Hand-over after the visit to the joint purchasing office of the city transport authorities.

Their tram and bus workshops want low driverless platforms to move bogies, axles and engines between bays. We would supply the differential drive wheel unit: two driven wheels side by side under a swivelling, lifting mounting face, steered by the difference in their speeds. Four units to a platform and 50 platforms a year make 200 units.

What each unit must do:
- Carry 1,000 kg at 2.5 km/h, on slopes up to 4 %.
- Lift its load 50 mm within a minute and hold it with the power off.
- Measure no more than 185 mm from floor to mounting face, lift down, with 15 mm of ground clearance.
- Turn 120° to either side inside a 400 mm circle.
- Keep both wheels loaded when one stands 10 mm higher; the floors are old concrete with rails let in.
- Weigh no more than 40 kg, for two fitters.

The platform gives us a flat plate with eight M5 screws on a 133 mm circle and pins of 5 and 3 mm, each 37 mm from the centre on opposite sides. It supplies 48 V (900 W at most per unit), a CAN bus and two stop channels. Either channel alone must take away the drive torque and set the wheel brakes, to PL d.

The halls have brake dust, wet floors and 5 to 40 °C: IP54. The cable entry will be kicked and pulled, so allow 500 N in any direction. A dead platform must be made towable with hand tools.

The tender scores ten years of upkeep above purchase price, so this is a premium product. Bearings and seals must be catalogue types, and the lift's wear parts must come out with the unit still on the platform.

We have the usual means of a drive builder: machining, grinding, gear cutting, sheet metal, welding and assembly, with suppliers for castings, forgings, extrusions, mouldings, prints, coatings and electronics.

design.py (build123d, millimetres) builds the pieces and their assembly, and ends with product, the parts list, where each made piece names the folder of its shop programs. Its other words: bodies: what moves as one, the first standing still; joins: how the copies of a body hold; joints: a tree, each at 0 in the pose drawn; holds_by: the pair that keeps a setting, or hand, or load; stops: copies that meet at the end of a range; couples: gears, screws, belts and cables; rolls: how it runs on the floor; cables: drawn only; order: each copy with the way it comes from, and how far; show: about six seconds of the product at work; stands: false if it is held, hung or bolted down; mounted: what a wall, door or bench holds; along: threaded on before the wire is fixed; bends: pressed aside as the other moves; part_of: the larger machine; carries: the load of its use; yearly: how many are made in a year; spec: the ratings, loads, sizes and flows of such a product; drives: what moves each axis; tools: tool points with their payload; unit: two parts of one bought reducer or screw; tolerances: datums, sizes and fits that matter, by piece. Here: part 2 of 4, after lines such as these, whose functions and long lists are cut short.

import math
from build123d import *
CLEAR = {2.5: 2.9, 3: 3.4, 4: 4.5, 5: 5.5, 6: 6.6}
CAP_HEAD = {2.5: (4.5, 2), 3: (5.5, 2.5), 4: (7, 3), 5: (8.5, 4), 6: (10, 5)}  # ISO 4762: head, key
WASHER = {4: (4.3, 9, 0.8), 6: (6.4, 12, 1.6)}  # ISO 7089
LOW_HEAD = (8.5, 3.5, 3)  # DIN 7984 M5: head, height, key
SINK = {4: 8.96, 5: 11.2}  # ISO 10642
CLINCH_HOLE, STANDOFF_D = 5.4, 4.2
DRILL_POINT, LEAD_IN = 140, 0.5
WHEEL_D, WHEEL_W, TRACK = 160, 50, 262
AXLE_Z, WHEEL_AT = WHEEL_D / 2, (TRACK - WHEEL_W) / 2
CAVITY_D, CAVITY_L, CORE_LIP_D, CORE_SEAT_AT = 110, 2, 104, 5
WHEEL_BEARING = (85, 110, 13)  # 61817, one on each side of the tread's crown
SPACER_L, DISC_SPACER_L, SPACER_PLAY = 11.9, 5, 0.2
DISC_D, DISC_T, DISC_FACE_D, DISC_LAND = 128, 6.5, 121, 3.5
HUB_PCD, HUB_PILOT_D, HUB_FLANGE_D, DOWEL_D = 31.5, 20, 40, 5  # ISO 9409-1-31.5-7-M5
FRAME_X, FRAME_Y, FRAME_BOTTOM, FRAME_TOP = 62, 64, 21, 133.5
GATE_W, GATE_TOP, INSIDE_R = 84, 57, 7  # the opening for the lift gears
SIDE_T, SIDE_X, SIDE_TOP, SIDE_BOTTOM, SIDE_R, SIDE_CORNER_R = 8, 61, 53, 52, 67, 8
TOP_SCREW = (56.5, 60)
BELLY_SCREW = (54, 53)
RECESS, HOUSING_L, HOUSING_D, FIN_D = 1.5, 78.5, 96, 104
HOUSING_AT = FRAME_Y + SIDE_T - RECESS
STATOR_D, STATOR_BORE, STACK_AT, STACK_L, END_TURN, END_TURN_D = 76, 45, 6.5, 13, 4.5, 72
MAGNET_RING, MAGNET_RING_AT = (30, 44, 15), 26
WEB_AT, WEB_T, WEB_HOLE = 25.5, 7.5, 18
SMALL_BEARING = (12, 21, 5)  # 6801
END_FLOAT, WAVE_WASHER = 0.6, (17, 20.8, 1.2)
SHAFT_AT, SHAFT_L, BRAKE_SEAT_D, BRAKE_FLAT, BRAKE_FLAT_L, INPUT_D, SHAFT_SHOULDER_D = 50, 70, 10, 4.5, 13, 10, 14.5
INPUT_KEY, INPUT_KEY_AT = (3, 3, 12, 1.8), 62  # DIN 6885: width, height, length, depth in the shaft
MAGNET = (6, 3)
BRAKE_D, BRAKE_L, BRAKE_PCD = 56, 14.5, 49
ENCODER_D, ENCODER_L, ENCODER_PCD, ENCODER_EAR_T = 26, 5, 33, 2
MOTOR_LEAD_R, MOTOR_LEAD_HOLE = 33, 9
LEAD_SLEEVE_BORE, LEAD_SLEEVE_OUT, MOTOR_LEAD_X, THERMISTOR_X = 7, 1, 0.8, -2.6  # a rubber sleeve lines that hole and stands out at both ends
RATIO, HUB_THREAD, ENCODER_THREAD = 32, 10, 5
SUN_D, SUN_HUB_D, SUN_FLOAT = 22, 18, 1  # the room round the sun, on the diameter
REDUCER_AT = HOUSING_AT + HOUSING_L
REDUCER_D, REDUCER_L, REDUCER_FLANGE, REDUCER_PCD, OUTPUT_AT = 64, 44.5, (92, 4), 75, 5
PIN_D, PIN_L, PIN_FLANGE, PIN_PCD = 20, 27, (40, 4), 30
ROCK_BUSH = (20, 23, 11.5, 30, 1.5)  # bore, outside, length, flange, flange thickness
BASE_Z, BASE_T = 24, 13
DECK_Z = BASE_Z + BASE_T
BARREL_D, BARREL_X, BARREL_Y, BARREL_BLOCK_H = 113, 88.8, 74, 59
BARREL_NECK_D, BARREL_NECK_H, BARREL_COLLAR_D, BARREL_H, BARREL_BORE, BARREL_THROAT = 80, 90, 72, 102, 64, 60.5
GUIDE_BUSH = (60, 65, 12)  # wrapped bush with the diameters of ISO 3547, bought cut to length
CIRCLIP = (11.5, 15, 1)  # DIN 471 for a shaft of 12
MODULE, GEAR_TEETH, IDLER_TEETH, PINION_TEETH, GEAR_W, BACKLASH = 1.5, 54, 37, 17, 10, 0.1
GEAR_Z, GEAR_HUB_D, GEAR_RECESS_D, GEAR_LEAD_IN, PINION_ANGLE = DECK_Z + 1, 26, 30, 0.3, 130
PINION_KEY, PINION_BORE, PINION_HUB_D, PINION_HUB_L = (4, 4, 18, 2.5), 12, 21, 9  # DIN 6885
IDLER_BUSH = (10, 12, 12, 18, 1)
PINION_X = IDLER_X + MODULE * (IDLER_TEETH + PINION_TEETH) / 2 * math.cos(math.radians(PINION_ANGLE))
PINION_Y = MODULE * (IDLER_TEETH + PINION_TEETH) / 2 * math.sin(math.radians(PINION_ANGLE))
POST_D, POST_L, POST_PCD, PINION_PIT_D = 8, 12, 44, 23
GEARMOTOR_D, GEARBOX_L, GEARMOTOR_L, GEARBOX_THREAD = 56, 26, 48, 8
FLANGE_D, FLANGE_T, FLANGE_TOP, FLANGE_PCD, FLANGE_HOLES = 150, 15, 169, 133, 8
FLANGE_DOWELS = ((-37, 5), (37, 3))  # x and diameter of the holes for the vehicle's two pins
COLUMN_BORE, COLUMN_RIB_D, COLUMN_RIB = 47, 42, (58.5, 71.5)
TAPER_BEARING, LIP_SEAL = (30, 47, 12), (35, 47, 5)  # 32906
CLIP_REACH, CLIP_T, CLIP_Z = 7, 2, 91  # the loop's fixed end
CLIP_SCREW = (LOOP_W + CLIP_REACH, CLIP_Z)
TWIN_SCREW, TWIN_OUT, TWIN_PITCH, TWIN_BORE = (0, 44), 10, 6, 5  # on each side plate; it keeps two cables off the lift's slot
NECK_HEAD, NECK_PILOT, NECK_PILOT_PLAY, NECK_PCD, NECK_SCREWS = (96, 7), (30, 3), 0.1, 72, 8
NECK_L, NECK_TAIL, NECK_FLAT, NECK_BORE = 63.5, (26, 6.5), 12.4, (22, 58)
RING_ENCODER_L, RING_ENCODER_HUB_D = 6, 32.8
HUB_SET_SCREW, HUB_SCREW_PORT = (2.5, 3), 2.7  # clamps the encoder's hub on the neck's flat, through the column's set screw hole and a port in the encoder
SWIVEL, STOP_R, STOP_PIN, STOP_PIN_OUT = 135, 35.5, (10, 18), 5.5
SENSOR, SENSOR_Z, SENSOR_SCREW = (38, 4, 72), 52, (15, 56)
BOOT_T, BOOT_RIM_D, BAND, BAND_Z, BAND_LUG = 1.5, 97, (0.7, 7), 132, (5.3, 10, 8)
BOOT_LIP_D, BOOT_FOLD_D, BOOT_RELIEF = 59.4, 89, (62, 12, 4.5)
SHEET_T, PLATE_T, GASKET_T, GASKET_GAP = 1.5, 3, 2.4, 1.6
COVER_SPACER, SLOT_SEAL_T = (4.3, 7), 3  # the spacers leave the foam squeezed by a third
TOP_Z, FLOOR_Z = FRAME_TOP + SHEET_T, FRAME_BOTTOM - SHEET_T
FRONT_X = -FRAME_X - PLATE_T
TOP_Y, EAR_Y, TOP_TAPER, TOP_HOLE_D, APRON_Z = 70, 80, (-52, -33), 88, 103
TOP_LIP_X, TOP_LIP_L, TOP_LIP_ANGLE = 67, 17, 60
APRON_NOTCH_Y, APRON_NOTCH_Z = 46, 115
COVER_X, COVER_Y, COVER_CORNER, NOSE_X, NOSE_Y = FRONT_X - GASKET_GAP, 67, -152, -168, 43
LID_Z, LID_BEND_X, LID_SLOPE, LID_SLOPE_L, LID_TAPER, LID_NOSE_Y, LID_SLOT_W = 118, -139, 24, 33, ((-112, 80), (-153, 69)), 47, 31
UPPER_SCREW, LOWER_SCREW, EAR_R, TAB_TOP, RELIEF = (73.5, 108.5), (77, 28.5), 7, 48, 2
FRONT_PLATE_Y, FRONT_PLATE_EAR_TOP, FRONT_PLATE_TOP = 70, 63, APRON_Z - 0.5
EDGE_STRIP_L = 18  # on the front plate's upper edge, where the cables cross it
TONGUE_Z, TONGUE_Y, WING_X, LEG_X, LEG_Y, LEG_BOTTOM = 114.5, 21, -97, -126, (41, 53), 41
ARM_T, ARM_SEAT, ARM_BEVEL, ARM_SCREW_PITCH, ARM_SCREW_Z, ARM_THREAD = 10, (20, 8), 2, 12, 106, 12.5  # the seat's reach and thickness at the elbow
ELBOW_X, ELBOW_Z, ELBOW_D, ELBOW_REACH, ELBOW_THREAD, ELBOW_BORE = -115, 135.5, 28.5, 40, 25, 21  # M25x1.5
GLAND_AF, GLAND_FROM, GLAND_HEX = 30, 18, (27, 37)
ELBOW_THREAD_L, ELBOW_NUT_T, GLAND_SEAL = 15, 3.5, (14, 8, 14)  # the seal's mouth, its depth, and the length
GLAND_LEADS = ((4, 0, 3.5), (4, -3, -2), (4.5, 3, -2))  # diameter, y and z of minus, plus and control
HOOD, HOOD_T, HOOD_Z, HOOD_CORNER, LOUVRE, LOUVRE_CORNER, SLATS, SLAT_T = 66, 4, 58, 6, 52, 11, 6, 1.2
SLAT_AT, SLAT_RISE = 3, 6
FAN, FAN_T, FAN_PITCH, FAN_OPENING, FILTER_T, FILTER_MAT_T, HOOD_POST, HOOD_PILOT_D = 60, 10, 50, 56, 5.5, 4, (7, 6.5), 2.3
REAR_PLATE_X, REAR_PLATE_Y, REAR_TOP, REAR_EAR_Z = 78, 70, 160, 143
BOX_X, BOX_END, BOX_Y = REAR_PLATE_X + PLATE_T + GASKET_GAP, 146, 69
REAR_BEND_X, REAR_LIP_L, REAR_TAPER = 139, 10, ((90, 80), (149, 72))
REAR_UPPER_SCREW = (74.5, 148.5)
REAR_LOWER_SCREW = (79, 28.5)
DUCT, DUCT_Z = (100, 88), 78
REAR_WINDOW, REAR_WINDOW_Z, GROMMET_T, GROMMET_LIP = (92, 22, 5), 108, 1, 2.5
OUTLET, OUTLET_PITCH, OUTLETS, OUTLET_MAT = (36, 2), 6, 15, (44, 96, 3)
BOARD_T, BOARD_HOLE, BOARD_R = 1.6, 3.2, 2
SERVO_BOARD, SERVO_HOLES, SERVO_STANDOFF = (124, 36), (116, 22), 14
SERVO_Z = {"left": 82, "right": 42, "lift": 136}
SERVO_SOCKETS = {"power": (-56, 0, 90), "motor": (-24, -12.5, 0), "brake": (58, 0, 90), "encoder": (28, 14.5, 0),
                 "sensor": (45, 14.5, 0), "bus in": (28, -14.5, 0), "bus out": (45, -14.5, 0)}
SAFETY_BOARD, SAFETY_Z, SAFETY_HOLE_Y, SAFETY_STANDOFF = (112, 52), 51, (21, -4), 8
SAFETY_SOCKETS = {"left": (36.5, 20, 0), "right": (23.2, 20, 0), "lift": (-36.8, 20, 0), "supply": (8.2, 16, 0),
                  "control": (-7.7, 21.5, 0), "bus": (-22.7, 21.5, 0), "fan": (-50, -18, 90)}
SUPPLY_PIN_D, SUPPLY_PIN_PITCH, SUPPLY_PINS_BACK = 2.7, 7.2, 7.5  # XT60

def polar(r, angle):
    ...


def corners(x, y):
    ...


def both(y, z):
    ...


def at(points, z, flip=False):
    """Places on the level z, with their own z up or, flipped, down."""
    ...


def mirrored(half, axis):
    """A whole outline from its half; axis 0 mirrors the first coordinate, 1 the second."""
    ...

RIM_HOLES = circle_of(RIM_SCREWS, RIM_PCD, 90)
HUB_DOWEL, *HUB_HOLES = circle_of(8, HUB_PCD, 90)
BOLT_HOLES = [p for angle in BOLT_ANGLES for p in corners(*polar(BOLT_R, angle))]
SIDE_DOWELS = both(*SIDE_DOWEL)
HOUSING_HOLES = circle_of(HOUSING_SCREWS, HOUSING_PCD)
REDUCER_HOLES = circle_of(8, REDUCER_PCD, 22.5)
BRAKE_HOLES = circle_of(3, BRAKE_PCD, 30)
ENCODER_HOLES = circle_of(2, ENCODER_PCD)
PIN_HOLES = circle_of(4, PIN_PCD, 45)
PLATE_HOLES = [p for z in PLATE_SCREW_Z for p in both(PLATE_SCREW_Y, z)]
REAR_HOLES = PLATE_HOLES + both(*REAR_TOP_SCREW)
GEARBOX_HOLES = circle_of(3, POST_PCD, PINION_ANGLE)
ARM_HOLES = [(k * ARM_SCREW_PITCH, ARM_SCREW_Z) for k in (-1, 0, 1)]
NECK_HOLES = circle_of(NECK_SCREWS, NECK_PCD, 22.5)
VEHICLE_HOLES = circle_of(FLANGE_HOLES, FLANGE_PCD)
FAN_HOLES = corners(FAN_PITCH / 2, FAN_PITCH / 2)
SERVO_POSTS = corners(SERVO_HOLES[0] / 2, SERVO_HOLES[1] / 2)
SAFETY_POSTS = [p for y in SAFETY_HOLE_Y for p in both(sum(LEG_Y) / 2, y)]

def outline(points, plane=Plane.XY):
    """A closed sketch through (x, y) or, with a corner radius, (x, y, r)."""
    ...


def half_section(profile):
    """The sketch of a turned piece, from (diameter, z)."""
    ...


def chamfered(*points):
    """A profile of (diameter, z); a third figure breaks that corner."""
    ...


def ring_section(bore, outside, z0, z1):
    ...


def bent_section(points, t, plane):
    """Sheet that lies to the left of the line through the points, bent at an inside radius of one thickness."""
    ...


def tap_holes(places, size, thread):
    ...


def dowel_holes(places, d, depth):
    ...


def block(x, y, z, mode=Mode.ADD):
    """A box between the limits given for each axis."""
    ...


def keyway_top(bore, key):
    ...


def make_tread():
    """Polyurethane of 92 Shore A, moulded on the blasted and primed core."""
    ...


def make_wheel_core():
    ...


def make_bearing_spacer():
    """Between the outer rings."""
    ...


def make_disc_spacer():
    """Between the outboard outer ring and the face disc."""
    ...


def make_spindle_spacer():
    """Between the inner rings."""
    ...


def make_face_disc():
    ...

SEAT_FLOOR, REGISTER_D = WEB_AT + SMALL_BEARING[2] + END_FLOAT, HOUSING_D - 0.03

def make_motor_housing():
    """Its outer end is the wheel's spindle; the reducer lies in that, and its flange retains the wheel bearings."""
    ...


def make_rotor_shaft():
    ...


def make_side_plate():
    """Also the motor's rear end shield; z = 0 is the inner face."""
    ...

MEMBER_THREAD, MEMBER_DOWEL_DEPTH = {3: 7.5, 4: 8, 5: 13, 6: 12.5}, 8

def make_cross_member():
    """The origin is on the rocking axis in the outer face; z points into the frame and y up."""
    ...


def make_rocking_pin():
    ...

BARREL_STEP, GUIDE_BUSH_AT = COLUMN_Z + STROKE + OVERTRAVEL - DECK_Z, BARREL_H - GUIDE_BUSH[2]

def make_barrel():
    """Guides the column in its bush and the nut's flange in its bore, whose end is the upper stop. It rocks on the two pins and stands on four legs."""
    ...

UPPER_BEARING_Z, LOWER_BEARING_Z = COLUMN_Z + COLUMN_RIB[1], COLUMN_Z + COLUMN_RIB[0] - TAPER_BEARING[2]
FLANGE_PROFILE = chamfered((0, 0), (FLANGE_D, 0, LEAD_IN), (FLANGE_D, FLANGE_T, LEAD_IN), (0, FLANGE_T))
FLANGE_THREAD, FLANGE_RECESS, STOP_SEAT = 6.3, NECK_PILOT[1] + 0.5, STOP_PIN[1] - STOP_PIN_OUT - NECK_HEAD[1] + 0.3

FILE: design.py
def make_top_flange():
    with BuildPart() as flange:
        revolve(half_section(FLANGE_PROFILE), Axis.Z)
        Hole(NECK_PILOT[0] / 2, FLANGE_RECESS)
        chamfer(flange.edges(Select.LAST).filter_by(GeomType.CIRCLE).sort_by(Axis.Z)[0], LEAD_IN)
        with Locations(*VEHICLE_HOLES):
            Hole(6 / 2)
        for x, d in FLANGE_DOWELS:
            with Locations((x, 0)):
                Hole(d / 2)
        tap_holes(at(NECK_HOLES, 0, flip=True), 5, FLANGE_THREAD)
        dowel_holes(at([(0, -STOP_R)], 0, flip=True), STOP_PIN[0], STOP_SEAT)
    return flange.part


BOOT_Z, BOOT_H, BOOT_D = DECK_Z + BARREL_NECK_H, BARREL_H - BARREL_NECK_H, BARREL_COLLAR_D + 2 * BOOT_T
BOOT_RIM_H = FRAME_TOP - BOOT_Z
BOOT_UNDERSIDE = [(BOOT_LIP_D, BOOT_H), (BARREL_COLLAR_D - 0.3, BOOT_H), (BARREL_COLLAR_D - 0.3, 0), (BOOT_FOLD_D - 1, 0), (BOOT_FOLD_D + 2, BOOT_RIM_H - BOOT_T),
                  (BOOT_RIM_D, BOOT_RIM_H - BOOT_T), (BOOT_RIM_D, BOOT_RIM_H)]


def make_boot():
    """Its lip wipes the column and its rim is bonded under the top cover."""
    with BuildPart() as boot:
        revolve(half_section([*BOOT_UNDERSIDE, (BOOT_FOLD_D, BOOT_RIM_H), (BOOT_FOLD_D - 3, BOOT_T, 0.5), (BOOT_D, BOOT_T),
                              (BOOT_D, BOOT_H + BOOT_T, 0.5), (BOOT_LIP_D, BOOT_H + BOOT_T)]), Axis.Z)
    return boot.part


# ---------------------------------------------------------------- sheet metal, drawn about the module's origin
def make_top_cover():
    lip = polar(TOP_LIP_L, TOP_LIP_ANGLE)
    section = bent_section([(TOP_LIP_X + lip[0], TOP_Z + lip[1]), (TOP_LIP_X, TOP_Z), (FRONT_X, TOP_Z), (FRONT_X, APRON_Z)], SHEET_T, Plane.XZ)
    plan = outline(mirrored([(REAR_PLATE_X, TOP_Y), (TOP_TAPER[1], TOP_Y), (TOP_TAPER[0], EAR_Y), (FRONT_X - 1, EAR_Y)], 1))
    with BuildPart() as cover:
        extrude(section, EAR_Y, both=True)
        extrude(plan, REAR_TOP, mode=Mode.INTERSECT)
        with BuildSketch(Plane.XY.offset(FRAME_TOP)):
            Circle(TOP_HOLE_D / 2)
            with Locations(*corners(*TOP_SCREW)):
                Circle(CLEAR[3] / 2)
        extrude(amount=SHEET_T, mode=Mode.SUBTRACT)
        with BuildSketch(Plane.YZ.offset(FRONT_X)):
            with Locations((0, APRON_Z)):
                RectangleRounded(2 * APRON_NOTCH_Y, 2 * (APRON_NOTCH_Z - APRON_Z), 2)
            with Locations(*both(*UPPER_SCREW)):
                Circle(CLINCH_HOLE / 2)
        extrude(amount=SHEET_T, mode=Mode.SUBTRACT)
    return cover.part


def make_belly_plate():
    """Its skirts close the frame under the side plates."""
    skirt_y, skirt_h = FRAME_Y + 2 * SHEET_T, AXLE_Z - SIDE_BOTTOM - FLOOR_Z - 0.3
    section = bent_section(mirrored([(-skirt_y, skirt_h), (-skirt_y, 0)], 0), SHEET_T, Plane.YZ.offset(0.5 - FRAME_X))
    with BuildPart() as plate:
        extrude(section, FRAME_X + REAR_PLATE_X - 1)
        block((FRONT_X, 0), (RELIEF - FRAME_Y, FRAME_Y - RELIEF), (0, SHEET_T))
        with Locations(*corners(*BELLY_SCREW)):
            Hole(CLEAR[3] / 2)
    return plate.part


def lower_ear(root_y, screw, bottom, top):
    """The rounded triangle round a lower cover screw, as y and z."""
    return [(root_y, bottom), (screw[0] + EAR_R + 3, screw[1] - EAR_R, EAR_R), (root_y, top)]


def front_plate_blank():
    """Bulkhead of the front cover; its tongue, backed by the elbow arm, carries the elbow and on two legs the safety board."""
    bend = 2 * PLATE_T
    section = bent_section([(-FRAME_X, APRON_Z - 1), (-FRAME_X, TONGUE_Z), (LEG_X, TONGUE_Z), (LEG_X, LEG_BOTTOM)], PLATE_T, Plane.XZ)
    plan = outline(mirrored([(0, TONGUE_Y), (WING_X, TONGUE_Y, 3), (WING_X, LEG_Y[1], 3), (NOSE_X, LEG_Y[1]), (NOSE_X, LEG_Y[0]),
                             (LEG_X + bend + RELIEF, LEG_Y[0], 1.5)], 1))
    wall = outline(mirrored([(GATE_W / 2 + 1, GATE_TOP, INSIDE_R), (GATE_W / 2 + 1, FRAME_BOTTOM + 0.5),
                             *lower_ear(FRONT_PLATE_Y, LOWER_SCREW, FRAME_BOTTOM + 0.5, FRONT_PLATE_EAR_TOP)[1:],
                             (FRONT_PLATE_Y, FRONT_PLATE_TOP, 2)], 0), Plane.YZ.offset(FRONT_X))
    with BuildPart() as plate:
        extrude(section, LEG_Y[1], both=True)
        extrude(plan, TOP_Z, mode=Mode.INTERSECT)
        with BuildSketch(Plane.XY.offset(TONGUE_Z)), Locations((ELBOW_X + bend, 0)):
            SlotCenterToCenter(2 * bend, 2 * TONGUE_Y)
        extrude(amount=-PLATE_T)
        extrude(wall, PLATE_T)
        with Locations((ELBOW_X, 0, TONGUE_Z)):
            Hole(ELBOW_THREAD / 2 + 0.2)
        with BuildSketch(Plane.YZ.offset(FRONT_X)):
            with Locations((0, AXLE_Z)):
                Circle(PIN_FLANGE[0] / 2 + 0.5)
            with Locations(*PLATE_HOLES):
                Circle(CLEAR[5] / 2)
            with Locations(*both(*LOWER_SCREW)):
                Circle(CLINCH_HOLE / 2)
        extrude(amount=PLATE_T, mode=Mode.SUBTRACT)
        with BuildSketch(Plane.YZ.offset(LEG_X)), Locations((0, SAFETY_Z)), Locations(*SAFETY_POSTS):
            Circle(STANDOFF_D / 2)
        extrude(amount=PLATE_T, mode=Mode.SUBTRACT)
    return plate.part


def make_front_plate():
    """The arm's screw holes lie close to the bend and are drilled after it."""
    with BuildPart() as plate:
        add(front_plate_blank())
        with BuildSketch(Plane.YZ.offset(FRONT_X)), Locations(*ARM_HOLES):
            Circle(CLEAR[5] / 2)
        extrude(amount=PLATE_T, both=True, mode=Mode.SUBTRACT)
    return plate.part


ARM_L, ARM_Z = FRONT_X - ELBOW_X, TONGUE_Z - PLATE_T - ARM_T


def arm_plate(length):
    with BuildPart() as plate:
        with BuildSketch():
            Circle(TONGUE_Y)
            Rectangle(length, 2 * TONGUE_Y, align=(Align.MIN, Align.CENTER))
            Circle(ELBOW_THREAD / 2 + 0.2, mode=Mode.SUBTRACT)
        extrude(amount=ARM_T)
    return plate.part


def make_elbow_arm():
    """Takes knocks and the cable's pull from the elbow to the cross member; the origin is on the elbow's axis."""
    with BuildPart() as arm:
        add(arm_plate(ARM_L))
        chamfer(arm.edges().filter_by(Axis.Y).sort_by(Axis.Z)[-1], ARM_BEVEL)
        block((-TONGUE_Y, ARM_SEAT[0]), (-TONGUE_Y, TONGUE_Y), (0, ARM_T - ARM_SEAT[1]), Mode.SUBTRACT)
        tap_holes([Pos(ARM_L, y, z - ARM_Z) * Rot(0, 90, 0) for y, z in ARM_HOLES], 5, ARM_THREAD)
    return arm.part


def under_lid(top, past_bend):
    """Height of a lid's sloping underside, so far beyond the bend."""
    slope = math.radians(LID_SLOPE)
    return top - past_bend * math.tan(slope) - SHEET_T / math.cos(slope)


def trim_tabs(face_x, way, wall_y, screw, top):
    """Cuts the flanges of a cover's walls down to the lower screw tabs; the walls run on to face_x above them."""
    root_x = face_x + way * 2 * SHEET_T
    keep = outline(mirrored(lower_ear(wall_y + 2 * SHEET_T, screw, FLOOR_Z, TAB_TOP) + [(wall_y + 2 * SHEET_T, REAR_TOP)], 0), Plane.YZ)
    extrude(keep, -NOSE_X + 1, both=True, mode=Mode.INTERSECT)
    block((face_x, root_x + way * SHEET_T), (-2 * EAR_Y, 2 * EAR_Y), (TAB_TOP, REAR_TOP), Mode.SUBTRACT)
    for side in (-1, 1):
        block((face_x, root_x + way * SHEET_T), (side * (wall_y - SHEET_T), side * wall_y), (TAB_TOP + RELIEF, top))


def make_front_cover():
    top, corner_top, nose_top = LID_Z - SHEET_T, under_lid(LID_Z, LID_BEND_X - COVER_CORNER + 1), under_lid(LID_Z, LID_BEND_X - NOSE_X)
    section = bent_section(mirrored([(COVER_X - SHEET_T, EAR_Y + EAR_R), (COVER_X - SHEET_T, COVER_Y), (COVER_CORNER, COVER_Y), (NOSE_X, NOSE_Y)], 1),
                           SHEET_T, Plane.XY.offset(FLOOR_Z))
    with BuildPart() as cover:
        extrude(section, top - FLOOR_Z)
        trim_tabs(COVER_X, -1, COVER_Y, LOWER_SCREW, top)
        # The upper edge follows the lid's slope, square to each wall.
        extrude(outline([(LID_BEND_X + 1, top), (COVER_CORNER + 1.5, corner_top), (NOSE_X, corner_top), (NOSE_X, top)], Plane.XZ), EAR_Y, both=True, mode=Mode.SUBTRACT)
        for side in (-1, 1):
            run = Vector(NOSE_X - COVER_CORNER, side * (NOSE_Y - COVER_Y))
            facet = Plane((COVER_CORNER, side * COVER_Y, 0), run, run.cross(Vector(0, 0, 1)))
            extrude(outline([(1.5, corner_top), (run.length - 1.5, nose_top), (run.length + 5, nose_top), (run.length + 5, corner_top)], facet), 6, both=True, mode=Mode.SUBTRACT)
        block((NOSE_X, NOSE_X + SHEET_T), (2 - NOSE_Y, NOSE_Y - 2), (nose_top, top), Mode.SUBTRACT)
        with BuildSketch(Plane.YZ.offset(NOSE_X)), Locations((0, HOOD_Z)):
            Circle(LOUVRE / 2)
            with Locations(*FAN_HOLES):
                Circle(HOOD_POST[0] / 2 + 0.3)
        extrude(amount=SHEET_T, mode=Mode.SUBTRACT)
        with BuildSketch(Plane.YZ.offset(COVER_X)), Locations(*both(*LOWER_SCREW)):
            Circle(CLEAR[4] / 2)
        extrude(amount=-SHEET_T, mode=Mode.SUBTRACT)
    return cover.part


def trim_lid_tabs(face_x, way, wall_y, top):
    """Leaves a lid's flange only as the upper screw tabs outside the walls; between them the lid runs on flat."""
    root_x = face_x + way * 3 * SHEET_T
    block((face_x, root_x), (-wall_y - 0.5, wall_y + 0.5), (0, top), Mode.SUBTRACT)
    block((face_x, root_x), (1 - wall_y, wall_y - 1), (top - SHEET_T, top))


def make_front_lid():
    fall = polar(LID_SLOPE_L, 180 + LID_SLOPE)
    (wide_x, wide_y), (corner_x, corner_y) = LID_TAPER
    section = bent_section([(COVER_X, APRON_Z), (COVER_X, LID_Z), (LID_BEND_X, LID_Z), (LID_BEND_X + fall[0], LID_Z + fall[1])], SHEET_T, Plane.XZ)
    slope = Plane((LID_BEND_X, 0, LID_Z), (fall[0], 0, fall[1]), (fall[1], 0, -fall[0]))
    corner_at = (LID_BEND_X - corner_x) / math.cos(math.radians(LID_SLOPE))
    with BuildPart() as lid:
        extrude(section, EAR_Y, both=True)
        fillet(lid.edges().filter_by(Axis.X).group_by(Axis.Z)[0], 3)
        extrude(outline(mirrored([(0, wide_y), (wide_x, wide_y), (2 * corner_x - wide_x, 2 * corner_y - wide_y)], 1)), TOP_Z, mode=Mode.INTERSECT)
        for side in (-1, 1):
            extrude(outline([(2 * corner_at - LID_SLOPE_L, side * (2 * corner_y - LID_NOSE_Y)), (LID_SLOPE_L, side * LID_NOSE_Y), (LID_SLOPE_L, side * EAR_Y)], slope),
                    2 * SHEET_T, both=True, mode=Mode.SUBTRACT)
        trim_lid_tabs(COVER_X, -1, COVER_Y, LID_Z)
        with BuildSketch(Plane.XY.offset(LID_Z)):
            SlotCenterToCenter(-2 * ELBOW_X, LID_SLOT_W)
        extrude(amount=-SHEET_T, mode=Mode.SUBTRACT)
        with BuildSketch(Plane.YZ.offset(COVER_X)), Locations(*both(*UPPER_SCREW)):
            Circle(CLEAR[4] / 2)
        extrude(amount=-SHEET_T, mode=Mode.SUBTRACT)
    return lid.part


def make_front_floor():
    half_turn = math.atan2(COVER_Y - NOSE_Y, COVER_CORNER - NOSE_X) / 2
    with BuildPart() as floor:
        extrude(outline(mirrored([(COVER_X, COVER_Y - SHEET_T), (COVER_CORNER + SHEET_T * math.tan(half_turn), COVER_Y - SHEET_T, SHEET_T),
                                  (NOSE_X + SHEET_T, NOSE_Y - SHEET_T * math.tan(math.pi / 4 - half_turn), SHEET_T)], 1)), SHEET_T)
    return floor.part


def make_front_gasket():
    """Foam under the cover's edges and tabs; its x is across the module and its y is the height."""
    with BuildPart() as gasket:
        extrude(outline(mirrored([(EAR_Y, LID_Z + 0.5, 1), (EAR_Y, APRON_Z, 3), (COVER_Y + 3, APRON_Z),
                                  *lower_ear(COVER_Y + 3, LOWER_SCREW, FLOOR_Z, TAB_TOP)[::-1]], 0)), GASKET_T)
        extrude(outline(mirrored([(COVER_Y - 4, FRAME_BOTTOM + 1.5, 2), (COVER_Y - 4, TONGUE_Z - 0.3, 2)], 0)), GASKET_T, mode=Mode.SUBTRACT)
        with Locations(*both(*UPPER_SCREW), *both(*LOWER_SCREW)):
            Hole(COVER_SPACER[1] / 2)
    return gasket.part


def make_slot_seal():
    """Foam on the tongue, under the edge of the lid's slot; the origin is on the elbow's axis."""
    length = FRONT_X - GASKET_T - ELBOW_X
    with BuildPart() as seal:
        with BuildSketch():
            for width, mode in ((2 * TONGUE_Y, Mode.ADD), (LID_SLOT_W, Mode.SUBTRACT)):
                Circle(width / 2, mode=mode)
                Rectangle(length, width, align=(Align.MIN, Align.CENTER), mode=mode)
        extrude(amount=SLOT_SEAL_T)
    return seal.part


def octagon(size, corner, r):
    a, b = size / 2, size / 2 - corner
    return outline(mirrored([(b, -a, r), (a, -b, r), (a, b, r), (b, a, r)], 0))


def make_vent_hood():
    """z = 0 lies on the cover and y is up; the slats shed water outward."""
    pitch = LOUVRE / SLATS
    with BuildPart() as slats:
        for y in (pitch * k - LOUVRE / 2 + SLAT_AT for k in range(SLATS)):
            extrude(outline([(y, HOOD_T), (y + SLAT_T, HOOD_T), (y + SLAT_RISE + SLAT_T, SLAT_T), (y + SLAT_RISE + SLAT_T, 0),
                             (y + SLAT_RISE, 0), (y, HOOD_T - SLAT_T)], Plane.YZ), LOUVRE / 2 + 1, both=True)
    with BuildPart() as hood:
        extrude(octagon(HOOD, HOOD_CORNER, 4), HOOD_T)
        chamfer(hood.edges().group_by(Axis.Z)[-1], 0.8)
        extrude(octagon(LOUVRE, LOUVRE_CORNER, 2), HOOD_T, mode=Mode.SUBTRACT)
        add(slats.part)
        with BuildSketch(), Locations(*FAN_HOLES):
            Circle(HOOD_POST[0] / 2)
        extrude(amount=-HOOD_POST[1])
        with Locations(*at(FAN_HOLES, -HOOD_POST[1])):
            Hole(HOOD_PILOT_D / 2, HOOD_POST[1] + HOOD_T - 1)
    return hood.part


def make_filter_frame():
    with BuildPart() as frame:
        with BuildSketch():
            RectangleRounded(FAN + 1, FAN + 1, 5)
            Circle(FAN_OPENING / 2, mode=Mode.SUBTRACT)
            with Locations(*FAN_HOLES):
                Circle(HOOD_POST[0] / 2 + 0.3, mode=Mode.SUBTRACT)
        extrude(amount=FILTER_T)
        with BuildSketch(Plane.XY.offset(FILTER_MAT_T)), PolarLocations(0, 3, angular_range=180):
            Rectangle(FAN_OPENING + 1, 2)
        extrude(amount=FILTER_T - FILTER_MAT_T)
    return frame.part


def make_filter_mat():
    with BuildPart() as mat:
        with BuildSketch():
            Circle(FAN_OPENING / 2)
        extrude(amount=FILTER_MAT_T)
    return mat.part


def duct_outline():
    with BuildSketch() as sketch:
        with Locations((0, (FRAME_BOTTOM + FRAME_TOP) / 2)):
            RectangleRounded(2 * FRAME_Y, FRAME_TOP - FRAME_BOTTOM - 1, 2)
        with Locations((0, DUCT_Z)):
            RectangleRounded(*DUCT, INSIDE_R, mode=Mode.SUBTRACT)
    return sketch.sketch


def make_rear_spacer():
    """Duct for cables and air between frame and rear box; its x is across the module and its y is the height."""
    with BuildPart() as spacer:
        extrude(duct_outline(), REAR_PLATE_X - FRAME_X)
        with Locations(*REAR_HOLES):
            Hole(CLEAR[5] / 2)
    return spacer.part


def rear_outline():
    return outline(mirrored([*lower_ear(REAR_PLATE_Y, REAR_LOWER_SCREW, FLOOR_Z, TAB_TOP + 4), (REAR_PLATE_Y, REAR_EAR_Z, 2),
                             (EAR_Y, REAR_EAR_Z, 3), (EAR_Y, REAR_TOP - 0.5, 3)], 0))


def make_rear_plate():
    with BuildPart() as plate:
        extrude(rear_outline(), PLATE_T)
        with BuildSketch(), Locations((0, REAR_WINDOW_Z)):
            RectangleRounded(*REAR_WINDOW)
        extrude(amount=PLATE_T, mode=Mode.SUBTRACT)
        for points, d in ((REAR_HOLES, CLEAR[5]), (both(*REAR_UPPER_SCREW), CLEAR[4]), (both(*REAR_LOWER_SCREW), CLINCH_HOLE),
                          ([(x, y + z) for z in SERVO_Z.values() for x, y in SERVO_POSTS], STANDOFF_D)):
            with Locations(*points):
                Hole(d / 2)
    return plate.part


def make_rear_gasket():
    with BuildPart() as gasket:
        extrude(rear_outline(), GASKET_T)
        extrude(outline(mirrored([(BOX_Y - 4, FLOOR_Z + 4, 2), (BOX_Y - 4, REAR_TOP - 4.5, 2)], 0)), GASKET_T, mode=Mode.SUBTRACT)
        with Locations(*both(*REAR_UPPER_SCREW), *both(*REAR_LOWER_SCREW)):
            Hole(COVER_SPACER[1] / 2)
    return gasket.part


def make_rear_box():
    top, back_top = REAR_TOP - SHEET_T, under_lid(REAR_TOP, BOX_END - REAR_BEND_X)
    section = bent_section(mirrored([(BOX_X + SHEET_T, -EAR_Y - 2 * EAR_R), (BOX_X + SHEET_T, -BOX_Y), (BOX_END, -BOX_Y)], 1), SHEET_T, Plane.XY.offset(FLOOR_Z))
    with BuildPart() as box:
        extrude(section, top - FLOOR_Z)
        trim_tabs(BOX_X, 1, BOX_Y, REAR_LOWER_SCREW, top)
        extrude(outline([(REAR_BEND_X - 1, top), (BOX_END - 2 * SHEET_T - 0.5, back_top), (BOX_END, back_top), (BOX_END, top)], Plane.XZ), EAR_Y, both=True, mode=Mode.SUBTRACT)
        with BuildSketch(Plane.YZ.offset(BOX_X)), Locations(*both(*REAR_LOWER_SCREW)):
            Circle(CLEAR[4] / 2)
        extrude(amount=SHEET_T, mode=Mode.SUBTRACT)
    return box.part


def make_rear_lid():
    fall = polar(REAR_LIP_L, -LID_SLOPE)
    section = bent_section([(REAR_BEND_X + fall[0], REAR_TOP + fall[1]), (REAR_BEND_X, REAR_TOP), (BOX_X, REAR_TOP), (BOX_X, REAR_EAR_Z)], SHEET_T, Plane.XZ)
    with BuildPart() as lid:
        extrude(section, EAR_Y, both=True)
        fillet(lid.edges().filter_by(Axis.X).group_by(Axis.Z)[0], 3)
        extrude(outline(mirrored([(0, EAR_Y), *REAR_TAPER], 1)), FLANGE_TOP, mode=Mode.INTERSECT)
        trim_lid_tabs(BOX_X, 1, BOX_Y, REAR_TOP)
        with BuildSketch(Plane.YZ.offset(BOX_X)), Locations(*both(*REAR_UPPER_SCREW)):
            Circle(CLINCH_HOLE / 2)
        extrude(amount=SHEET_T, mode=Mode.SUBTRACT)
    return lid.part


def make_rear_floor():
    with BuildPart() as floor:
        extrude(outline(mirrored([(BOX_X, BOX_Y - SHEET_T), (BOX_END - SHEET_T, BOX_Y - SHEET_T, SHEET_T)], 1)), SHEET_T)
        with BuildSketch(), Locations(((BOX_X + BOX_END) / 2, 0)), GridLocations(0, OUTLET_PITCH, 1, OUTLETS):
            SlotOverall(*OUTLET)
        extrude(amount=SHEET_T, mode=Mode.SUBTRACT)
    return floor.part


def make_outlet_mat():
    with BuildPart() as mat:
        with BuildSketch():
            RectangleRounded(*OUTLET_MAT[:2], 3)
        extrude(amount=OUTLET_MAT[2])
    return mat.part


# ---------------------------------------------------------------- boards
def bare_board(size, holes):
    with BuildPart() as board:
        with BuildSketch():
            RectangleRounded(*size, BOARD_R)
            with Locations(*holes):
                Circle(BOARD_HOLE / 2, mode=Mode.SUBTRACT)
        extrude(amount=BOARD_T)
    return board.part


def make_servo_board():
    return bare_board(SERVO_BOARD, SERVO_POSTS)


def make_safety_board():
    with BuildPart() as board:
        add(bare_board(SAFETY_BOARD, SAFETY_POSTS))
        with Locations(SAFETY_SOCKETS["supply"][:2]), Locations(*both(SUPPLY_PIN_PITCH / 2, -SUPPLY_PINS_BACK)):
            Hole(SUPPLY_PIN_D / 2)
    return board.part


# ---------------------------------------------------------------- bought parts
def shank(d, length, top=0):
    return [(0, -length), (0.8 * d, -length), (d, 0.1 * d - length), (d, top)]


def socket_screw(profile, key, top, depth):
    with BuildPart() as screw:
        revolve(half_section(profile), Axis.Z)
        with BuildSketch(Plane.XY.offset(top)):
            RegularPolygon(key / 2, 6, major_radius=False)
        extrude(amount=-depth, mode=Mode.SUBTRACT)
    return screw.part


def make_cap_screw(d, length):  # ISO 4762
    head, key = CAP_HEAD[d]
    return socket_screw(chamfered(*shank(d, length), (head, 0), (head, d, 0.1 * d), (0, d)), key, d, 0.55 * d)


def make_wheel_screw():  # DIN 7984 M5x12
    head, height, key = LOW_HEAD
    return socket_screw(chamfered(*shank(5, 12), (head, 0), (head, height, 0.4), (0, height)), key, height, 2.7)


def make_sunk_screw(d, length):  # ISO 10642
    return socket_screw([*shank(d, length, (d - SINK[d]) / 2), (SINK[d], 0), (0, 0)], (d + 1) / 2, 0, 0.44 * d)


def make_button_screw(length):  # ISO 7380 M3
    return socket_screw([*shank(3, length), (5.7, 0), (5.7, 0.25), (5.2, 0.65), (2.6, 1.65), (0, 1.65)], 2, 1.65, 1)


def make_set_screw(d, length):  # ISO 4026
    return socket_screw([*shank(d, length), (0, 0)], d / 2, 0, 2)


def make_tapping_screw():  # 2.9x19
    return socket_screw([*shank(2.9, 19), (5.6, 0), (5.6, 1.4), (3.6, 2.2), (0, 2.2)], 2, 2.2, 1.3)

def hexagon_on(profile, flats, height):
    """A turned body with a chamfered hexagon that stands on z = 0."""
    bore, face, corner, bevel = min(d for d, z in profile), 0.96 * flats, 1.16 * flats, 0.05 * flats
    with BuildPart() as part:
        with BuildSketch():
            RegularPolygon(flats / 2, 6, major_radius=False)
        extrude(amount=height)
        revolve(half_section([(bore, 0), (face, 0), (corner, bevel), (corner, height - bevel), (face, height), (bore, height)]), Axis.Z, mode=Mode.INTERSECT)
        revolve(half_section(profile), Axis.Z)
    return part.part


def make_hex_bolt():  # ISO 4017 M6x20
    return hexagon_on([*shank(6, 20), (0, 0)], 10, 4)


def make_turned(profile):
    with BuildPart() as part:
        revolve(half_section(profile), Axis.Z)
    return part.part


def make_ring(bore, outside, length):
    return make_turned([(bore, 0), (outside, 0), (outside, length), (bore, length)])


def make_dowel(d, length):  # ISO 2338
    return make_turned(chamfered((0, 0), (d + 0.01, 0, 0.1 * d), (d + 0.01, length, 0.1 * d), (0, length)))


def make_pull_dowel():  # ISO 8735 5x14
    return make_turned(chamfered((0, 0), (DOWEL_D + 0.01, 0, LEAD_IN), (DOWEL_D + 0.01, 14, 0.3), (2.5, 14), (2.5, 8), (0, 8)))


def make_clinch_nut():  # M4
    return make_turned([(4, -0.9), (CLINCH_HOLE, -0.9), (CLINCH_HOLE, 0), (7.9, 0), (7.9, 2), (4, 2)])


def make_key(width, height, length, _):  # DIN 6885
    with BuildPart() as key:
        with BuildSketch():
            SlotOverall(length, width, rotation=90)
        extrude(amount=height)
    return key.part


def make_ball_bearing(bore, outside, width, shoulder_d, ball_d):
    """The grooved inner ring, and the outer ring with its shields and the envelope of its balls."""
    pitch_r, shield_d = (bore + outside) / 4, shoulder_d + 0.4
    with BuildPart() as inner:
        revolve(ring_section(bore, shoulder_d, 0, width), Axis.Z)
        with Locations((0, 0, width / 2)):
            Torus(pitch_r, ball_d / 2 + 0.05, mode=Mode.SUBTRACT)
    with BuildPart() as outer:
        revolve(half_section(chamfered((shield_d, 0), (outside, 0, 0.3), (outside, width, 0.3), (shield_d, width))), Axis.Z)
        with Locations((0, 0, width / 2)):
            Torus(pitch_r, ball_d / 2)
    return inner.part, outer.part


def make_taper_bearing():
    """Cone with its rollers, and cup; the cup's back is on z = 0."""
    bore, outside, width = TAPER_BEARING
    return (make_turned([(bore, 0), (38.5, 0), (42.5, width), (bore, width)]),
            make_turned([(38.7, 0), (outside, 0), (outside, width - 3), (41.7, width - 3)]))


def make_flanged_bush(bore, outside, length, flange, thickness):
    return make_turned(chamfered((bore, 0), (flange, 0), (flange, thickness), (outside + 0.04, thickness), (outside + 0.04, length, 0.3), (bore, length)))


def make_circlip():
    with BuildPart() as clip:
        add(make_ring(*CIRCLIP))
        block((-CIRCLIP[1], 0), (-0.75, 0.75), (0, CIRCLIP[2]), Mode.SUBTRACT)
    return clip.part


def make_grease_nipple():  # DIN 3405 A, M4
    return hexagon_on([(1.5, -4), (4, -4), (4, 0), (1.5, 0)], 5, 3)


HUB_SCREW_WAY = Pos(0, COLUMN_BORE / 2, RING_ENCODER_L / 2) * Rot(-90, 0, 0)


def make_swivel_encoder():
    with BuildPart() as encoder:
        add(make_ring(RING_ENCODER_HUB_D + 0.2, COLUMN_BORE - 0.1, RING_ENCODER_L))
        with Locations(HUB_SCREW_WAY):
            Hole(HUB_SCREW_PORT / 2, COLUMN_BORE / 2)
    return encoder.part


def make_encoder_hub():
    with BuildPart() as hub:
        add(make_ring(NECK_TAIL[0], RING_ENCODER_HUB_D, RING_ENCODER_L))
        block((-4.5, 4.5), (NECK_FLAT + 0.02, NECK_TAIL[0] / 2 + 1), (0, RING_ENCODER_L))
        with Locations(HUB_SCREW_WAY):
            Hole(HUB_SET_SCREW[0] / 2, COLUMN_BORE / 2)
    return hub.part


def make_shoulder_screw():
    shoulder = IDLER_BUSH[2] + 0.2
    return socket_screw(chamfered(*shank(8, BASE_T - 1), (IDLER_BUSH[0] - 0.04, 0), (IDLER_BUSH[0] - 0.04, shoulder), (16, shoulder),
                                  (16, shoulder + 7, LEAD_IN), (0, shoulder + 7)), 5, shoulder + 7, 4)


def make_stator():
    """Twelve wound teeth; z = 0 is the start of the stack."""
    with BuildPart() as stator:
        add(make_ring(STATOR_BORE, STATOR_D - 0.06, STACK_L))
        with BuildSketch(Plane.YZ.offset(STATOR_BORE / 2 + 1.5)), Locations((0, STACK_L / 2)):
            RectangleRounded(12, STACK_L + 2 * END_TURN, 4)
        coil = extrude(amount=(END_TURN_D - STATOR_BORE) / 2 - 2.5, mode=Mode.PRIVATE)
        with PolarLocations(0, 12):
            add(coil)
    return stator.part


def make_reducer():
    """Housing with the ring gear, floating output carrier and input sun; z = 0 is the mounting face. The sun has no bearing: the rotor shaft carries it."""
    flange_d, flange_t = REDUCER_FLANGE
    input_end = SHAFT_AT + SHAFT_L - REDUCER_AT + 1
    with BuildPart() as housing:
        revolve(half_section(chamfered((SUN_D + SUN_FLOAT, 2 - REDUCER_L), (SUN_HUB_D + SUN_FLOAT, 2 - REDUCER_L), (SUN_HUB_D + SUN_FLOAT, -REDUCER_L),
                                       (REDUCER_D - 0.03, -REDUCER_L, LEAD_IN), (REDUCER_D - 0.03, 0),
                                       (flange_d, 0), (flange_d, flange_t, LEAD_IN), (HUB_FLANGE_D + 0.1, flange_t), (HUB_FLANGE_D + 0.1, 0), (56.1, 0),
                                       (56.1, input_end + 3), (SUN_D + SUN_FLOAT, input_end + 3))), Axis.Z)
        with Locations(*at(REDUCER_HOLES, flange_t)):
            CounterSinkHole(CLEAR[4] / 2, SINK[4] / 2, flange_t, 90)
    with BuildPart() as output:
        revolve(half_section([(0, input_end + 3.1), (56, input_end + 3.1), (56, -0.1), (HUB_FLANGE_D, -0.1), (HUB_FLANGE_D, OUTPUT_AT),
                              (HUB_PILOT_D, OUTPUT_AT), (HUB_PILOT_D, OUTPUT_AT - 4), (0, OUTPUT_AT - 4)]), Axis.Z)
        with Locations(*at(HUB_HOLES, OUTPUT_AT)):
            Hole(5 / 2, HUB_THREAD)
        with Locations((*HUB_DOWEL, OUTPUT_AT)):
            Hole(DOWEL_D / 2, 6)
    with BuildPart() as sun:
        revolve(half_section([(INPUT_D, -REDUCER_L), (SUN_HUB_D, -REDUCER_L), (SUN_HUB_D, 2 - REDUCER_L), (SUN_D, 2 - REDUCER_L), (SUN_D, input_end + 3),
                              (0, input_end + 3), (0, input_end), (INPUT_D, input_end)]), Axis.Z)
        block((0, keyway_top(INPUT_D, INPUT_KEY)), (-INPUT_KEY[0] / 2, INPUT_KEY[0] / 2), (-REDUCER_L, input_end), Mode.SUBTRACT)
    return housing.part, output.part, sun.part


def make_brake():
    """Magnet body, and friction disc with its hub; z = 0 is the mounting face."""
    with BuildPart() as body:
        revolve(half_section(chamfered((14, -BRAKE_L), (BRAKE_D, -BRAKE_L, LEAD_IN), (BRAKE_D, 0), (20, 0), (20, -1.9), (43, -1.9), (43, -6.1), (14, -6.1))), Axis.Z)
        with Locations(*BRAKE_HOLES):
            Hole(CLEAR[3] / 2)
        with Locations(*at(ENCODER_HOLES, -BRAKE_L)):
            Hole(2.5 / 2, ENCODER_THREAD)
    with BuildPart() as disc:
        revolve(ring_section(BRAKE_SEAT_D, 42, -6, -2), Axis.Z)
        block((BRAKE_FLAT + 0.02, BRAKE_SEAT_D), (-BRAKE_SEAT_D / 2, BRAKE_SEAT_D / 2), (-6, -2))
    return body.part, disc.part


def make_wheel_encoder():
    with BuildPart() as encoder:
        revolve(ring_section(0, ENCODER_D, -ENCODER_L, 0), Axis.Z)
        with BuildSketch():
            SlotCenterPoint((0, 0), ENCODER_HOLES[0], 7)
        extrude(amount=-ENCODER_EAR_T)
        with Locations(*ENCODER_HOLES):
            Hole(CLEAR[2.5] / 2)
    return encoder.part


GEARMOTOR_Z, PINION_FOOT, PINION_KEY_Z = DECK_Z + POST_L, GEAR_Z - PINION_HUB_L, GEAR_Z + (GEAR_W - PINION_HUB_L) / 2


def make_gearmotor():
    """Planetary gearhead under a flat motor, and its output shaft; z = 0 is the mounting face."""
    foot, shoulder, seat_d = PINION_FOOT - GEARMOTOR_Z, GEAR_Z + GEAR_W - GEARMOTOR_Z, PINION_BORE - 0.02
    with BuildPart() as case:
        revolve(half_section(chamfered((15.1, 0), (GEARMOTOR_D, 0, LEAD_IN), (GEARMOTOR_D, GEARBOX_L), (GEARMOTOR_D - 1, GEARBOX_L), (GEARMOTOR_D - 1, GEARMOTOR_L, 1),
                                       (0, GEARMOTOR_L), (0, 12.1), (15.1, 12.1))), Axis.Z)
        with Locations(*GEARBOX_HOLES):
            Hole(4 / 2, GEARBOX_THREAD)
    with BuildPart() as shaft:
        revolve(half_section(chamfered((0, foot - 3), (seat_d, foot - 3, LEAD_IN), (seat_d, foot - 1.1), (CIRCLIP[0], foot - 1.1), (CIRCLIP[0], foot), (seat_d, foot),
                                       (seat_d, shoulder), (15, shoulder), (15, 12), (0, 12))), Axis.Z)
        add(Plane.YZ * Pos(0, PINION_KEY_Z - GEARMOTOR_Z, PINION_BORE / 2 - PINION_KEY[3]) * make_key(*PINION_KEY), mode=Mode.SUBTRACT)
    return case.part, shaft.part


def make_lift_sensor():
    with BuildPart() as sensor:
        with BuildSketch():
            RectangleRounded(SENSOR[0], SENSOR[2], 2, align=(Align.CENTER, Align.MIN))
            with Locations(*both(SENSOR_SCREW[0], SENSOR_SCREW[1] - SENSOR_Z)):
                Circle(CLEAR[3] / 2, mode=Mode.SUBTRACT)
        extrude(amount=SENSOR[1])
    return sensor.part


def make_band_clamp():
    length, width, height = BAND_LUG
    with BuildPart() as clamp:
        add(make_ring(BOOT_D - 0.4, BOOT_D + 2 * BAND[0], BAND[1]))
        block((-BOOT_D / 2 - length, -BOOT_D / 2), (-0.4 * width, 0.6 * width), (0.5, 0.5 + height))
        with BuildSketch(Plane.XZ.offset(0.4 * width)), Locations((-(BOOT_D + length) / 2, height - 2)):
            RegularPolygon(2.5, 6)
            Circle(0.8, mode=Mode.SUBTRACT)
        extrude(amount=2.5)
    return clamp.part


def make_elbow():
    """Mitred elbow with its gland nut; z = 0 is the shoulder over the M25x1.5 thread."""
    rise = ELBOW_Z - TONGUE_Z
    mouth = Plane((0, 0, rise), (0, 0, 1), (-1, 0, 0))
    nut = hexagon_on(chamfered((ELBOW_BORE, GLAND_FROM - GLAND_HEX[0] - 1), (ELBOW_D - 2, GLAND_FROM - GLAND_HEX[0] - 1), (ELBOW_D - 2, GLAND_FROM - GLAND_HEX[0]),
                               (GLAND_AF - 0.4, GLAND_FROM - GLAND_HEX[0]), (GLAND_AF - 0.4, ELBOW_REACH - GLAND_HEX[0], 2), (ELBOW_BORE, ELBOW_REACH - GLAND_HEX[0])),
                     GLAND_AF, GLAND_HEX[1] - GLAND_HEX[0])
    with BuildPart() as elbow:
        with BuildLine():
            Polyline((0, 0, 0), (0, 0, rise), (1 - GLAND_FROM, 0, rise))
        with BuildSketch():
            Circle(ELBOW_D / 2)
            Circle(ELBOW_BORE / 2, mode=Mode.SUBTRACT)
        sweep(transition=Transition.RIGHT)
        revolve(ring_section(ELBOW_BORE, ELBOW_THREAD, -ELBOW_THREAD_L, 0), Axis.Z)
        add(mouth.offset(GLAND_HEX[0]) * nut)
    return elbow.part


def make_elbow_nut():
    with BuildPart() as nut:
        with BuildSketch():
            RegularPolygon(GLAND_AF / 2, 6, major_radius=False)
            Circle(ELBOW_THREAD / 2, mode=Mode.SUBTRACT)
        extrude(amount=ELBOW_NUT_T)
    return nut.part


def make_gland_seal():
    """Split insert, drawn as the nut squeezes it on the three leads."""
    with BuildPart() as seal:
        add(make_turned([(GLAND_SEAL[0], 0), (ELBOW_BORE, 0), (ELBOW_BORE, GLAND_SEAL[2]), (0, GLAND_SEAL[2]), (0, GLAND_SEAL[1]), GLAND_SEAL[:2]]))
        for d, y, z in GLAND_LEADS:
            with Locations((y, z)):
                Hole(d / 2)
    return seal.part


def make_edge_grommet():
    width, height, r = REAR_WINDOW
    with BuildPart() as grommet:
        for grow, z, length, mode in ((GROMMET_LIP, -GROMMET_T, PLATE_T + 2 * GROMMET_T, Mode.ADD), (2 * GROMMET_LIP, 0, PLATE_T, Mode.SUBTRACT),
                                      (0, 0, PLATE_T, Mode.ADD), (-GROMMET_T, -GROMMET_T, PLATE_T + 2 * GROMMET_T, Mode.SUBTRACT)):
            with BuildSketch(Plane.XY.offset(z)):
                RectangleRounded(width + 2 * grow, height + 2 * grow, r + grow)
            extrude(amount=length, mode=mode)
    return grommet.part


def make_edge_strip():
    """The origin is on the middle of the sheet's edge, which runs along y."""
    ends, half = (-EDGE_STRIP_L / 2, EDGE_STRIP_L / 2), PLATE_T / 2
    with BuildPart() as strip:
        block((-half - GROMMET_T, half + GROMMET_T), ends, (-GROMMET_LIP, GROMMET_T))
        block((-half, half), ends, (-GROMMET_LIP, 0), Mode.SUBTRACT)
    return strip.part


def make_lead_sleeve():
    return make_ring(LEAD_SLEEVE_BORE, MOTOR_LEAD_HOLE + 0.3, SIDE_T - RECESS + 2 * LEAD_SLEEVE_OUT)


def make_cable_clip():
    """z = 0 lies on the barrel, and the screw is at the origin."""
    with BuildPart() as clip:
        block((-CLIP_REACH, 3.5), (-3.5, 3.5), (0, CLIP_T))
        with BuildSketch(Plane.XZ), Locations((-CLIP_REACH, 3)):
            Circle(3)
        extrude(amount=3.5, both=True)
        with Locations(Pos(-CLIP_REACH, 0, 3) * Rot(90, 0, 0)):
            Hole(3 / 2)
        Hole(CLEAR[3] / 2)
    return clip.part


def make_twin_clip():
    """z = 0 lies on the side plate, the screw is at the origin, and the cables run along x."""
    with BuildPart() as clip:
        block((-3.5, CLIP_REACH + 3), (-TWIN_PITCH, TWIN_PITCH), (0, CLIP_T))
        block((CLIP_REACH - 3, CLIP_REACH + 3), (-TWIN_PITCH - 0.5, TWIN_PITCH + 0.5), (0, TWIN_OUT + 3.5))
        Hole(CLEAR[3] / 2)
        with Locations(*[Pos(CLIP_REACH, y, TWIN_OUT) * Rot(0, 90, 0) for y in (-TWIN_PITCH / 2, TWIN_PITCH / 2)]):
            Hole(TWIN_BORE / 2)
    return clip.part


def make_fan():
    with BuildPart() as fan:
        with BuildSketch():
            RectangleRounded(FAN, FAN, 4)
            Circle(FAN_OPENING / 2, mode=Mode.SUBTRACT)
            Circle(12)
            with Locations(*FAN_HOLES):
                Circle(CLEAR[3] / 2, mode=Mode.SUBTRACT)
        extrude(amount=FAN_T)
        with BuildSketch(Plane.XY.offset(FAN_T)), PolarLocations(0, 2, 45, 180):
            Rectangle(FAN, 3)
        extrude(amount=-1.5)
        with PolarLocations(19, 7), Locations((0, 0, 4)):
            Box(16, 9, 0.8, rotation=(40, 0, 0))
    return fan.part


def make_plug(width, depth, height):
    """A board socket with its keyed plug."""
    with BuildPart() as plug:
        Box(width, depth, height, align=(Align.CENTER, Align.CENTER, Align.MIN))
        block((-width / 6, width / 6), (depth / 2 - 1, depth / 2), (height / 2, height), Mode.SUBTRACT)
    return plug.part


# ---------------------------------------------------------------- places
ABOUT = Rot(0, 0, 180)
LEFT = Pos(0, 0, AXLE_Z) * Rot(90, 0, 0)
REARWARD = Location(Plane.YZ)
FORWARD = ABOUT * REARWARD
RIGHTWARD = Rot(0, 0, 90) * REARWARD
MEMBER = Pos(-FRAME_X, 0, AXLE_Z) * REARWARD
CLIP = Pos(CLIP_SCREW[0], -BARREL_Y / 2, CLIP_SCREW[1]) * Rot(90, 0, 0)
PINION = Pos(PINION_X, PINION_Y, 0)
SEAT_AT, DISC_AT = WHEEL_AT + CORE_SEAT_AT, WHEEL_AT + WHEEL_W
FAN_X = NOSE_X + SHEET_T + FILTER_T
SERVO_PLACES = {name: Pos(REAR_PLATE_X + SERVO_STANDOFF, 0, z) * REARWARD for name, z in SERVO_Z.items()}
SAFETY_PLACE = Pos(LEG_X + PLATE_T - SAFETY_STANDOFF, 0, SAFETY_Z) * FORWARD


def on_axle(z, points=((0, 0),), flip=False):
    """Places in the left drive and then in the right, z from the centre plane."""
    return [side * place for side in (LEFT, ABOUT * LEFT) for place in at(points, z, flip)]


def on_members(z, points=((0, 0),), flip=False):
    return [end * place for end in (MEMBER, ABOUT * MEMBER) for place in at(points, z, flip)]


def across(x, points, flip=False):
    """Places at (y, z) whose own z points to the rear or, flipped, to the front."""
    return [REARWARD * place for place in at(points, x, flip)]


def socket(board, name):
    x, y, turn = (SAFETY_SOCKETS if board == "safety" else SERVO_SOCKETS)[name]
    return SERVO_PLACES.get(board, SAFETY_PLACE) * Pos(x, y, BOARD_T) * Rot(0, 0, turn)


def servo_sockets(*names):
    return [socket(board, name) for board in SERVO_Z for name in names]


def each(places, piece):
    return [place * piece for place in places]


if __name__ == "__main__":
    small_inner, small_outer = make_ball_bearing(*SMALL_BEARING, 14.9, 2.4)
    wheel_inner, wheel_outer = make_ball_bearing(*WHEEL_BEARING, 93.2, 7.1)
    cone, cup = make_taper_bearing()
    reducer_housing, reducer_output, reducer_input = make_reducer()
    brake_body, brake_disc = make_brake()
    gearmotor, gearmotor_shaft = make_gearmotor()
    rotor_bearings = on_axle(HOUSING_AT + WEB_AT) + on_axle(HOUSING_AT - SMALL_BEARING[2])
    wheel_bearings = on_axle(SEAT_AT) + on_axle(SEAT_AT + WHEEL_BEARING[2] + SPACER_L)
    swivel_bearings = [Pos(0, 0, UPPER_BEARING_Z), Pos(0, 0, LOWER_BEARING_Z + TAPER_BEARING[2]) * Rot(180, 0, 0)]
    cover_seats = (across(COVER_X - SHEET_T, both(*UPPER_SCREW) + both(*LOWER_SCREW), True) + across(REAR_PLATE_X, both(*REAR_UPPER_SCREW), True)
                   + across(BOX_X + SHEET_T, both(*REAR_LOWER_SCREW)))
    clinch_seats = (across(FRONT_X + SHEET_T, both(*UPPER_SCREW)) + across(-FRAME_X, both(*LOWER_SCREW)) + across(BOX_X + SHEET_T, both(*REAR_UPPER_SCREW))
                    + across(REAR_PLATE_X, both(*REAR_LOWER_SCREW), True))
    spacer_seats = across(COVER_X, both(*UPPER_SCREW) + both(*LOWER_SCREW)) + across(BOX_X, both(*REAR_UPPER_SCREW) + both(*REAR_LOWER_SCREW), True)
    servo_posts = [board * Pos(p) for board in SERVO_PLACES.values() for p in SERVO_POSTS]
    safety_posts = [SAFETY_PLACE * Pos(p) for p in SAFETY_POSTS]
    assembly = Compound(children=[
        *each(on_members(0), make_cross_member()),  # Cross member
        *each(on_axle(FRAME_Y), make_side_plate()),  # Side plate
        *each(on_axle(FRAME_Y - MEMBER_DOWEL_DEPTH + 0.5, SIDE_DOWELS), make_dowel(DOWEL_D, 12)),  # Frame dowel
        *each(on_axle(FRAME_Y + SIDE_T, BOLT_HOLES), make_ring(*WASHER[6])),  # Frame washer
        *each(on_axle(FRAME_Y + SIDE_T + WASHER[6][2], BOLT_HOLES), make_hex_bolt()),  # Frame bolt
        *each(on_axle(HOUSING_AT), make_motor_housing()),  # Motor housing
        *each(on_axle(FRAME_Y, HOUSING_HOLES, True), make_sunk_screw(5, 16)),  # Housing screw
        *each(on_axle(FRAME_Y - LEAD_SLEEVE_OUT, [(0, MOTOR_LEAD_R)]), make_lead_sleeve()),  # Lead sleeve
        *each(on_axle(HOUSING_AT + STACK_AT), make_stator()),  # Stator
        *each(on_axle(SHAFT_AT + MAGNET_RING_AT), make_ring(*MAGNET_RING)),  # Rotor
        *each(on_axle(SHAFT_AT), make_rotor_shaft()),  # Rotor shaft
        *each(on_axle(HOUSING_AT + SEAT_FLOOR - (END_FLOAT + WAVE_WASHER[2]) / 2), make_ring(*WAVE_WASHER)),  # Wave washer
        *each(rotor_bearings, small_inner),  # Rotor bearing inner
        *each(rotor_bearings, small_outer),  # Rotor bearing outer
        *each([p * REARWARD for p in on_axle(SHAFT_AT + INPUT_KEY_AT, [(INPUT_D / 2 - INPUT_KEY[3], 0)])], make_key(*INPUT_KEY)),  # Input key
        *each(on_axle(SHAFT_AT), make_ring(0, *MAGNET)),  # Encoder magnet
        *each(on_axle(FRAME_Y), brake_body),  # Brake
        *each(on_axle(FRAME_Y), brake_disc),  # Brake disc
        *each(on_axle(FRAME_Y - BRAKE_L, BRAKE_HOLES, True), make_cap_screw(3, 20)),  # Brake screw
        *each(on_axle(FRAME_Y - BRAKE_L), make_wheel_encoder()),  # Wheel encoder
        *each(on_axle(FRAME_Y - BRAKE_L - ENCODER_EAR_T, ENCODER_HOLES, True), make_cap_screw(2.5, 6)),  # Encoder screw
        *each(on_axle(FRAME_Y, [TWIN_SCREW], True), make_twin_clip()),  # Twin clip
        *each(on_axle(FRAME_Y - CLIP_T, [TWIN_SCREW], True), make_button_screw(6)),  # Twin clip screw
        *each(on_axle(REDUCER_AT), reducer_housing),  # Reducer housing
        *each(on_axle(REDUCER_AT), reducer_output),  # Reducer output
        *each(on_axle(REDUCER_AT), reducer_input),  # Reducer input
        *each(on_axle(REDUCER_AT + REDUCER_FLANGE[1], REDUCER_HOLES), make_sunk_screw(4, 12)),  # Reducer screw
        *each(wheel_bearings, wheel_inner),  # Wheel bearing inner
        *each(wheel_bearings, wheel_outer),  # Wheel bearing outer
        *each(on_axle(SEAT_AT + WHEEL_BEARING[2]), make_bearing_spacer()),  # Bearing spacer
        *each(on_axle(SEAT_AT + WHEEL_BEARING[2]), make_spindle_spacer()),  # Spindle spacer
        *each(on_axle(SEAT_AT + 2 * WHEEL_BEARING[2] + SPACER_L), make_disc_spacer()),  # Disc spacer
        *each(on_axle(WHEEL_AT), make_wheel_core()),  # Wheel core
        *each(on_axle(WHEEL_AT), make_tread()),  # Tread
        *each(on_axle(DISC_AT), make_face_disc()),  # Face disc
        *each(on_axle(DISC_AT + DISC_T - LOW_HEAD[1], RIM_HOLES), make_wheel_screw()),  # Rim screw
        *each(on_axle(DISC_AT + DISC_T - LOW_HEAD[1], HUB_HOLES), make_wheel_screw()),  # Hub screw
        *each(on_axle(DISC_AT + DISC_T - 14, [HUB_DOWEL]), make_pull_dowel()),  # Hub dowel
        *each(on_members(0, flip=True), make_rocking_pin()),  # Rocking pin
        *each(on_members(-PIN_FLANGE[1], PIN_HOLES, True), make_cap_screw(4, 10)),  # Pin screw
        *each(on_members(FRAME_X - BARREL_X / 2 - ROCK_BUSH[4]), make_flanged_bush(*ROCK_BUSH)),  # Rocking bush
        Pos(0, 0, DECK_Z) * make_barrel(),  # Barrel-1
        Pos(0, 0, DECK_Z + GUIDE_BUSH_AT) * make_ring(GUIDE_BUSH[0], GUIDE_BUSH[1] + 0.04, GUIDE_BUSH[2]),  # Guide bush-1
        Pos(0, 0, BOOT_Z) * make_boot(),  # Boot-1
